**Hand-over after the visit to the decorating and car-trim wholesaler**

They want a hand pressure roller: one roller wheel on a handle, worked with one hand. Their customers press down wallpaper seams, vinyl film and the sound-deadening mats in car doors. The rollers they buy now leave lines on the film, or work loose on the handle after a winter in a heated shop.

What they ask for:

- 100,000 a year. It sells for under 10 euros, so it may cost us at most 2.50 euros to make and pack.
- One pass presses a strip at least 40 mm wide, without marking paper or film.
- It rolls to within 15 mm of a wall or ledge alongside, whichever side that is on.
- The user leans on it with up to 100 N, with the handle at 30 to 90 degrees to the work. Sometimes all of that is on one end of the wheel. Nothing but the wheel may touch flat work.
- A hard lean of 150 N at 45 degrees leaves no permanent bend.
- Pushing it along under 100 N takes no more than 15 N.
- The grip takes a whole hand, 100 mm.
- It fits a 200 mm pocket in a tool roll and weighs no more than 150 g, as it is used all day.
- It gets wet paste on it and is wiped with water. The wheel must come off for cleaning with tools found in any workshop.
- The head stays tight on the handle in damp vans and in dry, heated rooms.

Nothing else has to fit it. Any fastener the user undoes should be ISO metric.

We make it as a normal hand-tool works: injection moulding, die casting, welding, press work, machining of metal, plastic and wood, painting and plating. Our suppliers cover forgings, rubber goods, bar, tube, sheet, timber, bearings and standard fasteners.

**Design reasoning**

## What a leaning hand does to the tool

The wheel's axle sits 28.5 mm ahead of the joint with the handle. Three cases size the parts:

- **Hard lean, 150 N at 45°:** 106 N along the handle and 106 N across it. Across, 106 N × 28.5 mm = 3.0 N·m at the joint.
- **Working load on one wheel end, 100 N at 30°:** 87 N across the handle, 21 mm off centre. This twists the head on the handle with 87 × 20.75 = 1.8 N·m.
- **Rolling:** no more than 15 N of drag under 100 N.

A 100 mm hand in a 200 mm pocket leaves 100 mm for wheel, frame and joint. That is enough to set the wheel in line ahead of the handle.

## Main choices

| Question | Option | What happens at the brief's limits | Result |
|---|---|---|---|
| Frame | Cranked 6 mm steel rod, one-sided | Under 100 N it tips the wheel by about 0.4 mm over its width, so one edge presses harder | Out |
| | Fork with two arms | Both ends of the axle are held | Chosen |
| Wheel | Solid moulding | A wall of nearly 13 mm cools slowly and sinks | Out |
| | Moulded tyre on a hub | Two pieces, and a mould line on the tread | Out |
| | Slice of polyurethane tube | No seam and no mould of our own | Chosen |
| Axle | Bare M6 × 55 bolt | 7 mm of its thread lies under the wheel, and the nut has no stop | Out |
| | Special shoulder bolt | Good journal, but a turned special | Out on cost |
| | Stock bolt in a steel sleeve | Smooth journal and a firm stop, for 6 g | Chosen |
| Joint | Tang welded to the fork | One more piece and a weld | Out on cost |
| | Wood screw and a bent lug | The lug is part of the fork | Chosen |
| Grip | Moulded plastic | Solid, it cools for minutes; hollow, it needs a second piece | Out |
| | Turned beech | One piece, and the screw bites straight into it | Chosen |

## A wheel that leaves no line

The wheel is cast polyurethane of 85 Shore A, 34 mm in diameter and 41.5 mm wide. Its edges are rounded by 0.5 mm, which leaves 40.5 mm of flat tread. A wheel 5 mm wider, with sleeve, fork and bolt to match, would add 8 g, and the tool would be about 4 g over its limit.

The bore is 8.4 mm on an 8 mm sleeve. With an assumed friction coefficient of 0.4, the drag is 0.4 × 100 N × 4.2/17 = 10 N. Dry, so soft a grade can rub harder, so the sleeve is greased.

## Giving the nut something to stop on

The sleeve is 43 mm long, 1.5 mm longer than the wheel. The nut clamps both eyes of the fork on its ends, so it can be tightened firmly without pinching the wheel. At 3 N·m the bolt pulls with about 3/(0.2 × 0.006) = 2.5 kN. On the sleeve's 18 mm² that is 140 MPa, and S235 carries it.

Each eye has a hollow boss, pressed 1.5 mm toward the wheel. The wheel rubs only on its 11.2 mm flat, where friction has a short lever, and the rim stays clear of the arms.

The hollow also lets in the bolt's head and the nut. If they sat on the eye's outer face, the grip would be 50 mm and a 55 mm bolt wouldn't reach through the 6 mm nut. A 60 mm bolt would put its end 15.5 mm from the pressed strip, which is over the limit. As designed it is 12 mm.

## A fork from one strip

The fork is 2 mm S355MC, bent to a U with 4.5 mm inside radii. The weakest full section is the base beside the ferrule, 13 mm wide. Suppose one arm carries the whole end load at 30°:

- torsion: 86.6 × 28.5/(0.30 × 13 × 2²) = 158 MPa
- bending, from the edge of the ferrule's flat to the middle of the eye's thickness: 50 × 14.25/(13 × 2²/6) = 82 MPa
- combined: √(82² + 3 × 158²) = 286 MPa, against a yield of 355

Strip of 1.5 mm would reach about 500 MPa. Strip of 2.5 mm would add about 6.5 g and take the tool past 150 g.

The eyes are 17 mm across, so the tread stands 8.5 mm beyond them at any handle angle.

## Keeping the head from turning or working loose

A countersunk 4.5 × 40 wood screw pulls the fork against the handle's end, with 37 mm of it in the wood. The hard lean pries on it with 3.0 N·m/6.5 mm = 460 N. If it is threaded to the head, the 32 mm behind its point should hold about 2 kN in beech (32 × 4.5 × 15 N/mm²).

One screw alone could let the head turn. So a lug, 5 mm wide, is bent down from the base's edge through the ferrule into a keyway in the wood, 9.1 mm from the axis. With no friction left under the screw, it takes 1.8 N·m/9.1 mm = 200 N.

The steel ferrule keeps the screw from splitting the wood. It is 0.2 mm tight on the 22.5 mm tenon. Drying from 8% to 6% moisture takes 0.09 to 0.18 mm off the tenon, so as little as 0.02 mm of the fit may remain, before tolerances. The turning limits must be set and the fit enlarged to cover them.

The lug has to bend at a 1.6 mm inside radius, 0.8 of the thickness. A 3 mm radius would push it into the ferrule's wall. This is why the coil is a cold-forming grade; ordinary structural S355 must not replace it.

## Materials and processes at 100,000 a year

| Piece | Material | Process | What the process asks |
|---|---|---|---|
| Wheel | Cast polyurethane, 85 Shore A | Tube faced, rounded and parted off on a lathe | One section all along |
| Sleeve | Steel S235, zinc plated | Precision tube sawn and tumbled | End play that absorbs the saw's 0.3 mm |
| Fork | Steel S355MC, zinc plated | Progressive die, blanks joined by their lugs | One thickness, holes clear of bends |
| Ferrule | Steel DC01, zinc plated | Drawn in one stroke, pierced, trimmed | Shallow cup, rounded bottom |
| Handle | Beech, stained and lacquered black | Turned and drilled, keyway milled | Grain along the axis, gentle arcs |

Bought parts: hexagon bolt ISO 4014 M6 × 55, nylon-ring lock nut DIN 985 M6, and the wood screw.

## Order of assembly

1. Press the ferrule on the tenon, with its window over the keyway.
2. Set the fork on it, lug in the keyway, and drive the screw while the driver can still pass between the arms.
3. Grease the sleeve, slide it into the wheel and place both between the bosses.
4. Push the bolt through and tighten the nut.

## Check against the brief

| Target | Verdict |
|---|---|
| Strip of 40 mm | Met: 40.5 mm |
| Within 15 mm of a wall | Met: 12 mm on the nut's side, 8 mm on the head's |
| Only the wheel touches, 30 to 90° | Met: the eyes stay 8.3 mm off with the bore's play taken up |
| 100 N, also on one end | Neck holds by the sum above; screw hole and lug to be tested |
| 150 N at 45°, no bend | About 190 MPa in the neck by the same sum; an estimated 210 at the screw hole; to be tested |
| Drag of 15 N | 10 N by sum; to be tested |
| Grip of 100 mm | Met: 112 mm |
| Pocket of 200 mm | Met: 172 mm |
| 150 g | Not shown for dense beech: 146 g by sum (wheel 42, handle 44, fork 26, the rest 34); to be weighed |
| No marks; paste and water | To be tested |
| Wheel comes off | Met: two 10 mm spanners; bolt and nut are ISO metric, M6 |
| Head stays tight | To be tested through a damp and dry cycle |
| 2.50 euros | Not costed: pieces, assembly and packing are still to be priced; served by stock fasteners, the tube-cut wheel, the one-piece fork and the turned handle |

Weak spots, all still open but the last, which lies beyond the brief's loads and is accepted:

- **The mass has little to spare.** Without the sleeve the tool would weigh up to 6 g less, but the wheel would run on thread and the nut could pinch it. So the sleeve stays. The wheel can't give up more either: its flat tread is just enough for the 40 mm strip. A handle of beech one tenth denser would add 4 g and use up the margin, so the timber needs a density limit or the grip must be shortened, and the first tools must be weighed before release.
- **The lug's bend is tight.** The first lugs off the die must be examined for cracks.
- **The keyway is highly loaded if the screw loosens.** 200 N on about 16 mm² is 12.5 MPa across the grain, which may dent beech, so lug and keyway must be made longer.
- **Abuse may mark the base.** At 250 N and 30°, a spot at the rim of the screw hole is estimated to pass yield. A 15 mm base would help there, but would put the lug into the ferrule's wall.

design.py (build123d, millimetres) builds the pieces and their assembly, and ends with product, the parts list, where each made piece names the folder of its shop programs. Its other words: bodies: what moves as one, the first standing still; joins: how the copies of a body hold; joints: a tree, each at 0 in the pose drawn; rolls: how it runs on the floor; order: each copy with the way it comes from, and how far; show: about six seconds of the product at work; along: threaded on before the wire is fixed; yearly: how many are made in a year; spec: the ratings, loads, sizes and flows of such a product.

FILE: design.py
"""Hand pressure roller: a polyurethane wheel in a stamped fork, on a turned wooden handle."""
from math import asin, cos, degrees, radians, sin, tan

from build123d import *


# Wheel
WHEEL_D, WHEEL_W, WHEEL_EDGE = 34, 41.5, 0.5
BORE_D = 8.4  # runs on the greased sleeve
END_PLAY = 1.5

# Sleeve: the wheel's journal, over the bolt's thread; the nut clamps both eyes on its ends
SLEEVE_D, SLEEVE_T, SLEEVE_L = 8, 0.8, WHEEL_W + END_PLAY

# Axle: hexagon bolt ISO 4014 M6x55 and lock nut DIN 985 M6
BOLT_D, BOLT_L, PITCH = 6, 55, 1
HEX_AF, HEAD_H = 10, 4
THREAD_L, WASHER_FACE_D, WASHER_FACE_H = 18, 8.9, 0.4
NUT_H, NUT_HEX_H, CROWN_D = 6, 4, 9.6

# Handle screw: countersunk wood screw 4.5x40, its head flush in the fork
SCREW_D, SCREW_L, SCREW_HEAD_D, SCREW_POINT_L = 4.5, 40, 9, 5.4

# Fork
STRIP_GRADE = "S355MC, EN 10149-2, pickled"  # cold-forming coil, which takes the lug's tight bend
STRIP_T, STRIP_W, BEND_R = 2, 17, 4.5
REACH = 28.5  # from the ferrule to the axle
LEAN = 6  # the wings of the base rise, and the arms lean in, by this angle
SEAT_X = 11  # the base lies flat on the ferrule this far out
EYE_FLAT = 10  # from this far below the axle the eye stands square, to seat head and nut
FLARE_X, BLEND_R = 19.5, 6
NECK_W, NECK_X = 13, 12  # the base keeps this width right across the ferrule, to bear a hard lean
ARM_W, ARM_R, CHEEK_R = 13, 2, 8  # the arm tapers to this width, and swells into the cheek of the eye
TAPER_AT, ARM_AT, CHEEK_AT = 19, 6, 2.5  # below the axle
SCREW_HOLE_D, SINK_D = 6.6, SCREW_HEAD_D  # 90 degree countersink for the wood screw
BOSS_D, BOSS_H = 11.2, 1.5  # the embossed cone has a flat top and 45 degree flanks
AXLE_HOLE_D = 6.4  # close M6 clearance
BOSS_X = SLEEVE_L / 2
BOLT_X = BOSS_X + STRIP_T  # where head and nut bear
EYE_X = BOLT_X + BOSS_H
BASE_EDGE = [(NECK_X, NECK_W / 2), (FLARE_X, STRIP_W / 2)]
ARM_EDGE = [(TAPER_AT, STRIP_W / 2, BLEND_R), (ARM_AT, ARM_W / 2, ARM_R), (CHEEK_AT, STRIP_W / 2, CHEEK_R)]

# A lug, bent down from the base's lower edge, keys the fork to the ferrule and the tenon
LUG_W, LUG_L, LUG_R, LUG_CHAMFER = 5, 10, 1.6, 1.5
LUG_Y = NECK_W / 2 + LUG_R  # its inner face

# Ferrule
FERRULE_D, FERRULE_L, FERRULE_R = 23.5, 13.5, 2
FERRULE_T, FERRULE_HOLE_D = 0.6, 5.5  # wall, and the hole that clears the screw's cone
WINDOW_W, WINDOW_H, WINDOW_R = LUG_W + 0.2, LUG_R + STRIP_T + 0.4, 0.3  # in the bottom, for the lug
WINDOW_Y = (NECK_W / 2 + LUG_Y + STRIP_T) / 2

# Handle; waist and swell are measured from the shoulder
GRIP_L, SHOULDER_D, SHOULDER_R = 112, 25, 0.7
WAIST_D, WAIST_AT = 23.5, 33
SWELL_D, SWELL_AT = 28, 80
BUTT_D, BUTT_R = 21, 1
TENON_CRUSH = 0.2  # turned at 8% moisture and squeezed by the ferrule, the tenon stays tight in dry air
TENON_D = FERRULE_D - 2 * FERRULE_T + TENON_CRUSH
TENON_L = FERRULE_L - FERRULE_T + 0.5  # the ferrule seats on its bottom, just short of the shoulder
TENON_END_R = 2  # leads the ferrule on and clears its bottom radius
PILOT_D, PILOT_L = 3.3, 38
KEYWAY_L, KEYWAY_Y = LUG_L + 0.5, LUG_Y - 0.5  # a push fit on the lug; the floor clears its bend

ON_BASE = (Align.CENTER, Align.CENTER, Align.MIN)
UNDER_TOP = (Align.CENTER, Align.CENTER, Align.MAX)


def make_wheel():
    with BuildPart() as wheel:
        Cylinder(WHEEL_D / 2, WHEEL_W)
        fillet(wheel.edges().filter_by(GeomType.CIRCLE), WHEEL_EDGE)
        Hole(BORE_D / 2)
    return wheel.part


def make_sleeve():
    with BuildPart() as sleeve:
        Cylinder(SLEEVE_D / 2, SLEEVE_L)
        Hole(SLEEVE_D / 2 - SLEEVE_T)
    return sleeve.part


def fork_path():
    """One half of the fork's outer face, seen from the side: middle, seat's end, corner, eye's root, tip."""
    seat, root = Vector(SEAT_X, 0), Vector(EYE_X, REACH - EYE_FLAT)
    wing = Vector(cos(radians(LEAN)), sin(radians(LEAN)))
    corner = seat + wing * wing.dot(root - seat)
    return [Vector(0, 0), seat, corner, root, Vector(EYE_X, REACH + STRIP_W / 2)]


def make_fork():
    middle, seat, corner, root, tip = fork_path()
    with BuildPart() as fork:
        # One half of the bent strip
        with BuildSketch(Plane.XZ):
            with BuildLine():
                FilletPolyline(middle, seat, corner, root, tip, radius=(BEND_R + STRIP_T, BEND_R + STRIP_T, BEND_R))
                offset(amount=STRIP_T, side=Side.LEFT)
            make_face()
        extrude(amount=STRIP_W, both=True)
        # Waisted base
        with BuildSketch() as plan:
            edge = [(0, NECK_W / 2), *BASE_EDGE, (corner.X, STRIP_W / 2)]
            Polygon(*[(x, -y) for x, y in edge], *reversed(edge), align=None)
            fillet(plan.vertices().filter_by_position(Axis.X, NECK_X, FLARE_X), BLEND_R)
        extrude(amount=tip.Y, mode=Mode.INTERSECT)
        # Tapered arm and round eye
        with BuildSketch(Plane.YZ) as arm:
            edge = [(STRIP_W / 2, 0), *[(half, REACH - at) for at, half, _ in ARM_EDGE], (STRIP_W / 2, REACH)]
            Polygon(*edge, *[(-y, z) for y, z in reversed(edge)], align=None)
            for at, _, radius in ARM_EDGE:
                fillet(arm.vertices().filter_by_position(Axis.Y, REACH - at - 0.1, REACH - at + 0.1), radius)
            with Locations((0, REACH)):
                Circle(STRIP_W / 2)
        extrude(amount=corner.X, mode=Mode.INTERSECT)
        # Boss toward the wheel, its hollow, and the axle hole
        with Locations(Plane((BOSS_X, 0, REACH), z_dir=(1, 0, 0))):
            Cone(BOSS_D / 2, BOSS_D / 2 + BOSS_H, BOSS_H, align=ON_BASE)
        with Locations(Plane((BOLT_X, 0, REACH), z_dir=(1, 0, 0))):
            Cone(BOSS_D / 2, BOSS_D / 2 + BOSS_H, BOSS_H, align=ON_BASE, mode=Mode.SUBTRACT)
            Hole(AXLE_HOLE_D / 2, STRIP_T)
        mirror(about=Plane.YZ)
        # Lug, chamfered to find its way in
        with BuildSketch(Plane.YZ):
            with BuildLine():
                FilletPolyline((0, 0), (LUG_Y, 0), (LUG_Y, -LUG_L), radius=LUG_R)
                offset(amount=STRIP_T, side=Side.LEFT)
            make_face()
        extrude(amount=LUG_W / 2, both=True)
        chamfer(fork.edges().group_by(Axis.Z)[0].filter_by(Axis.Y), LUG_CHAMFER)
        with Locations((0, 0, STRIP_T)):
            CounterSinkHole(SCREW_HOLE_D / 2, SINK_D / 2, STRIP_T, counter_sink_angle=90)
    return fork.part


def make_ferrule():
    with BuildPart() as ferrule:
        Cylinder(FERRULE_D / 2, FERRULE_L, align=UNDER_TOP)
        fillet(ferrule.edges().sort_by(Axis.Z)[-1], FERRULE_R)
        offset(amount=-FERRULE_T, openings=ferrule.faces().sort_by(Axis.Z)[0])
        Hole(FERRULE_HOLE_D / 2)
        with BuildSketch(), Locations((0, WINDOW_Y)):
            RectangleRounded(WINDOW_W, WINDOW_H, WINDOW_R)
        extrude(amount=-FERRULE_R, mode=Mode.SUBTRACT)
    return ferrule.part


def handle_section():
    """Half of the handle as (radius, z), from the tenon's end at z = 0 down to the butt."""
    end, root, shoulder = (TENON_D / 2, 0), (TENON_D / 2, -TENON_L), (SHOULDER_D / 2, -TENON_L)
    waist = Vector(WAIST_D / 2, -TENON_L - WAIST_AT)
    swell = Vector(SWELL_D / 2, -TENON_L - SWELL_AT)
    butt = Vector(BUTT_D / 2, -TENON_L - GRIP_L)
    with BuildSketch() as section:
        with BuildLine():
            Polyline(butt, (0, butt.Y), (0, 0), end, root, shoulder)
            TangentArc(waist, shoulder, tangent=(0, 1))
            TangentArc(waist, (waist + swell) / 2, tangent=(0, -1))
            TangentArc(swell, (waist + swell) / 2, tangent=(0, 1))
            TangentArc(swell, butt, tangent=(0, -1))
        make_face()
        for at, radius in ((end, TENON_END_R), (shoulder, SHOULDER_R), (butt, BUTT_R)):
            fillet(section.vertices().sort_by_distance(at)[0], radius)
    return section.sketch


def make_handle():
    with BuildPart() as handle:
        with BuildSketch(Plane.XZ):
            add(handle_section())
        revolve(axis=Axis.Z)
        Hole(PILOT_D / 2, PILOT_L)
        with BuildSketch(Plane.XZ.offset(-KEYWAY_Y)):
            SlotOverall(2 * KEYWAY_L, LUG_W, rotation=90)
        extrude(amount=-TENON_D / 2, mode=Mode.SUBTRACT)
    return handle.part


def hexagon(bottom, top, both_ends):
    """An M6 hexagon with its corners chamfered at 30 degrees, at the top or at both ends."""
    inner, outer = HEX_AF / 2 - 0.1, HEX_AF / 2 + 1
    drop = (outer - inner) * tan(radians(30))
    with BuildPart() as prism:
        with BuildSketch(Plane.XZ):
            Polygon((0, bottom), (inner, bottom), (outer, bottom + drop * both_ends), (outer, top - drop),
                    (inner, top), (0, top), align=None)
        revolve(axis=Axis.Z)
        with BuildSketch():
            RegularPolygon(HEX_AF / 2, 6, major_radius=False)
        extrude(amount=top, mode=Mode.INTERSECT)
    return prism.part


def make_axle_bolt():
    with BuildPart() as bolt:
        Cylinder(BOLT_D / 2, BOLT_L, align=UNDER_TOP)
        chamfer(bolt.edges().sort_by(Axis.Z)[0], 0.6)
        Cylinder(WASHER_FACE_D / 2, WASHER_FACE_H, align=ON_BASE)
        add(hexagon(WASHER_FACE_H, HEAD_H, both_ends=False))
    return bolt.part


def make_lock_nut():
    with BuildPart() as nut:
        Cylinder(CROWN_D / 2, NUT_H, align=ON_BASE)
        fillet(nut.edges().sort_by(Axis.Z)[-1], 1)
        add(hexagon(0, NUT_HEX_H, both_ends=True))
        Hole(BOLT_D / 2)
    return nut.part


def make_handle_screw():
    with BuildPart() as screw:
        with BuildSketch(Plane.XZ):
            Polygon((0, 0), (0, -SCREW_L), (0.2, -SCREW_L), (SCREW_D / 2, SCREW_POINT_L - SCREW_L),
                    (SCREW_D / 2, (SCREW_D - SCREW_HEAD_D) / 2), (SCREW_HEAD_D / 2, 0), align=None)
        revolve(axis=Axis.Z)
        # Cross recess
        with BuildSketch():
            Rectangle(SCREW_D, 1)
            Rectangle(1, SCREW_D)
        extrude(amount=-1.5, mode=Mode.SUBTRACT)
    return screw.part


TILT = degrees(asin((WHEEL_D - SWELL_D) / 2 / (REACH + FERRULE_T + TENON_L + SWELL_AT)))
AHEAD = (0, cos(radians(TILT)), sin(radians(TILT)))
AXLE_AT = (0, 0, WHEEL_D / 2)
AXLE = Pos(AXLE_AT) * Rot(TILT, 0, 0)  # x along the bolt, y along the handle
SEAT = AXLE * Pos(0, -REACH, 0) * Rot(-90, 0, 0)  # where the fork meets the ferrule; z toward the wheel

if __name__ == "__main__":
    assembly = Compound(children=[
        SEAT * Pos(0, 0, -FERRULE_T) * make_handle(),  # Handle-1
        SEAT * make_ferrule(),  # Ferrule-1
        SEAT * make_fork(),  # Fork-1
        SEAT * Pos(0, 0, STRIP_T) * make_handle_screw(),  # Handle screw-1
        AXLE * Rot(0, 90, 0) * make_wheel(),  # Wheel-1
        AXLE * Rot(0, 90, 0) * make_sleeve(),  # Sleeve-1
        AXLE * Pos(-BOLT_X, 0, 0) * Rot(0, -90, 0) * Rot(0, 0, 10) * make_axle_bolt(),  # Axle bolt-1
        AXLE * Pos(BOLT_X, 0, 0) * Rot(0, 90, 0) * Rot(0, 0, 10) * make_lock_nut(),  # Lock nut-1
    ])

product = {
    "name": "Hand pressure roller",
    "yearly": 100000,
    "pieces": {
        "Handle": {"folder": "handle", "material": "beech", "finish": "#2e2d30 paint"},
        "Ferrule": {"folder": "ferrule", "material": "steel DC01", "finish": "zinc steel"},
        "Fork": {"folder": "fork", "material": "structural steel S355", "finish": "zinc steel"},
        "Wheel": {"folder": "wheel", "material": "TPU", "finish": "#b4dc14 clear plastic"},
        "Sleeve": {"folder": "sleeve", "material": "mild steel S235", "finish": "zinc steel"},
        "Handle screw": {"bought": f"WOOD {SCREW_D}x{SCREW_L}", "finish": "zinc steel"},
        "Axle bolt": {"bought": f"hexagon bolt ISO4014 M{BOLT_D}x{BOLT_L}", "material": "steel", "finish": "zinc steel",
                      "threads": [{"male": True, "d": BOLT_D, "pitch": PITCH,
                                   "from": [0, 0, THREAD_L - BOLT_L], "to": [0, 0, -BOLT_L]}]},
        # The thread in the crown is the nylon ring's, which is drawn as one with the nut
        "Lock nut": {"bought": f"nylon-insert lock nut DIN985 M{BOLT_D}", "material": "steel", "finish": "zinc steel",
                     "threads": [{"male": False, "d": BOLT_D, "pitch": PITCH, "from": [0, 0, 0], "to": [0, 0, NUT_H]}]},
    },
    "bodies": {"frame": ["Handle-1", "Ferrule-1", "Fork-1", "Handle screw-1", "Sleeve-1", "Axle bolt-1", "Lock nut-1"],
               "wheel": ["Wheel-1"]},
    "joins": [["Ferrule-1", "Handle-1", "press"]],
    "joints": [{"name": "wheel", "type": "hinge", "on": "frame", "moves": "wheel", "at": AXLE_AT, "axis": [1, 0, 0]}],
    "rolls": {"along": [0, 1, 0], "wheels": [["wheel", "Wheel-1"]]},
    "order": [
        {"put": ["Handle-1"]},
        {"put": ["Ferrule-1"], "from": AHEAD, "travel": 20},
        {"put": ["Fork-1"], "from": AHEAD, "travel": 20},
        {"put": ["Handle screw-1"], "from": AHEAD, "travel": 80},
        {"group": "roller", "steps": [{"put": ["Wheel-1"]}, {"put": ["Sleeve-1"], "from": [1, 0, 0], "travel": 55}]},
        {"put": ["@roller"], "from": AHEAD, "travel": 35},
        {"put": ["Axle bolt-1"], "from": [-1, 0, 0], "travel": 70},
        {"put": ["Lock nut-1"], "from": [1, 0, 0], "travel": 15},
    ],
    "show": [{"move": {"roll": 110}, "seconds": 1.5}, {"move": {"roll": 0}, "seconds": 1.5}] * 2,
    "spec": {
        "size": [172, 59, 34],
        "grams": 146,
        # The work pushes back with the hand's 100 N, at 45 degrees to the handle: on the wheel's middle, or on one end
        "loads": [{"on": "Wheel-1", "newtons": 100, "way": [0, -1, 1], "at": [x, 0, WHEEL_D / 2]} for x in (0, WHEEL_W / 2)],
    },
}
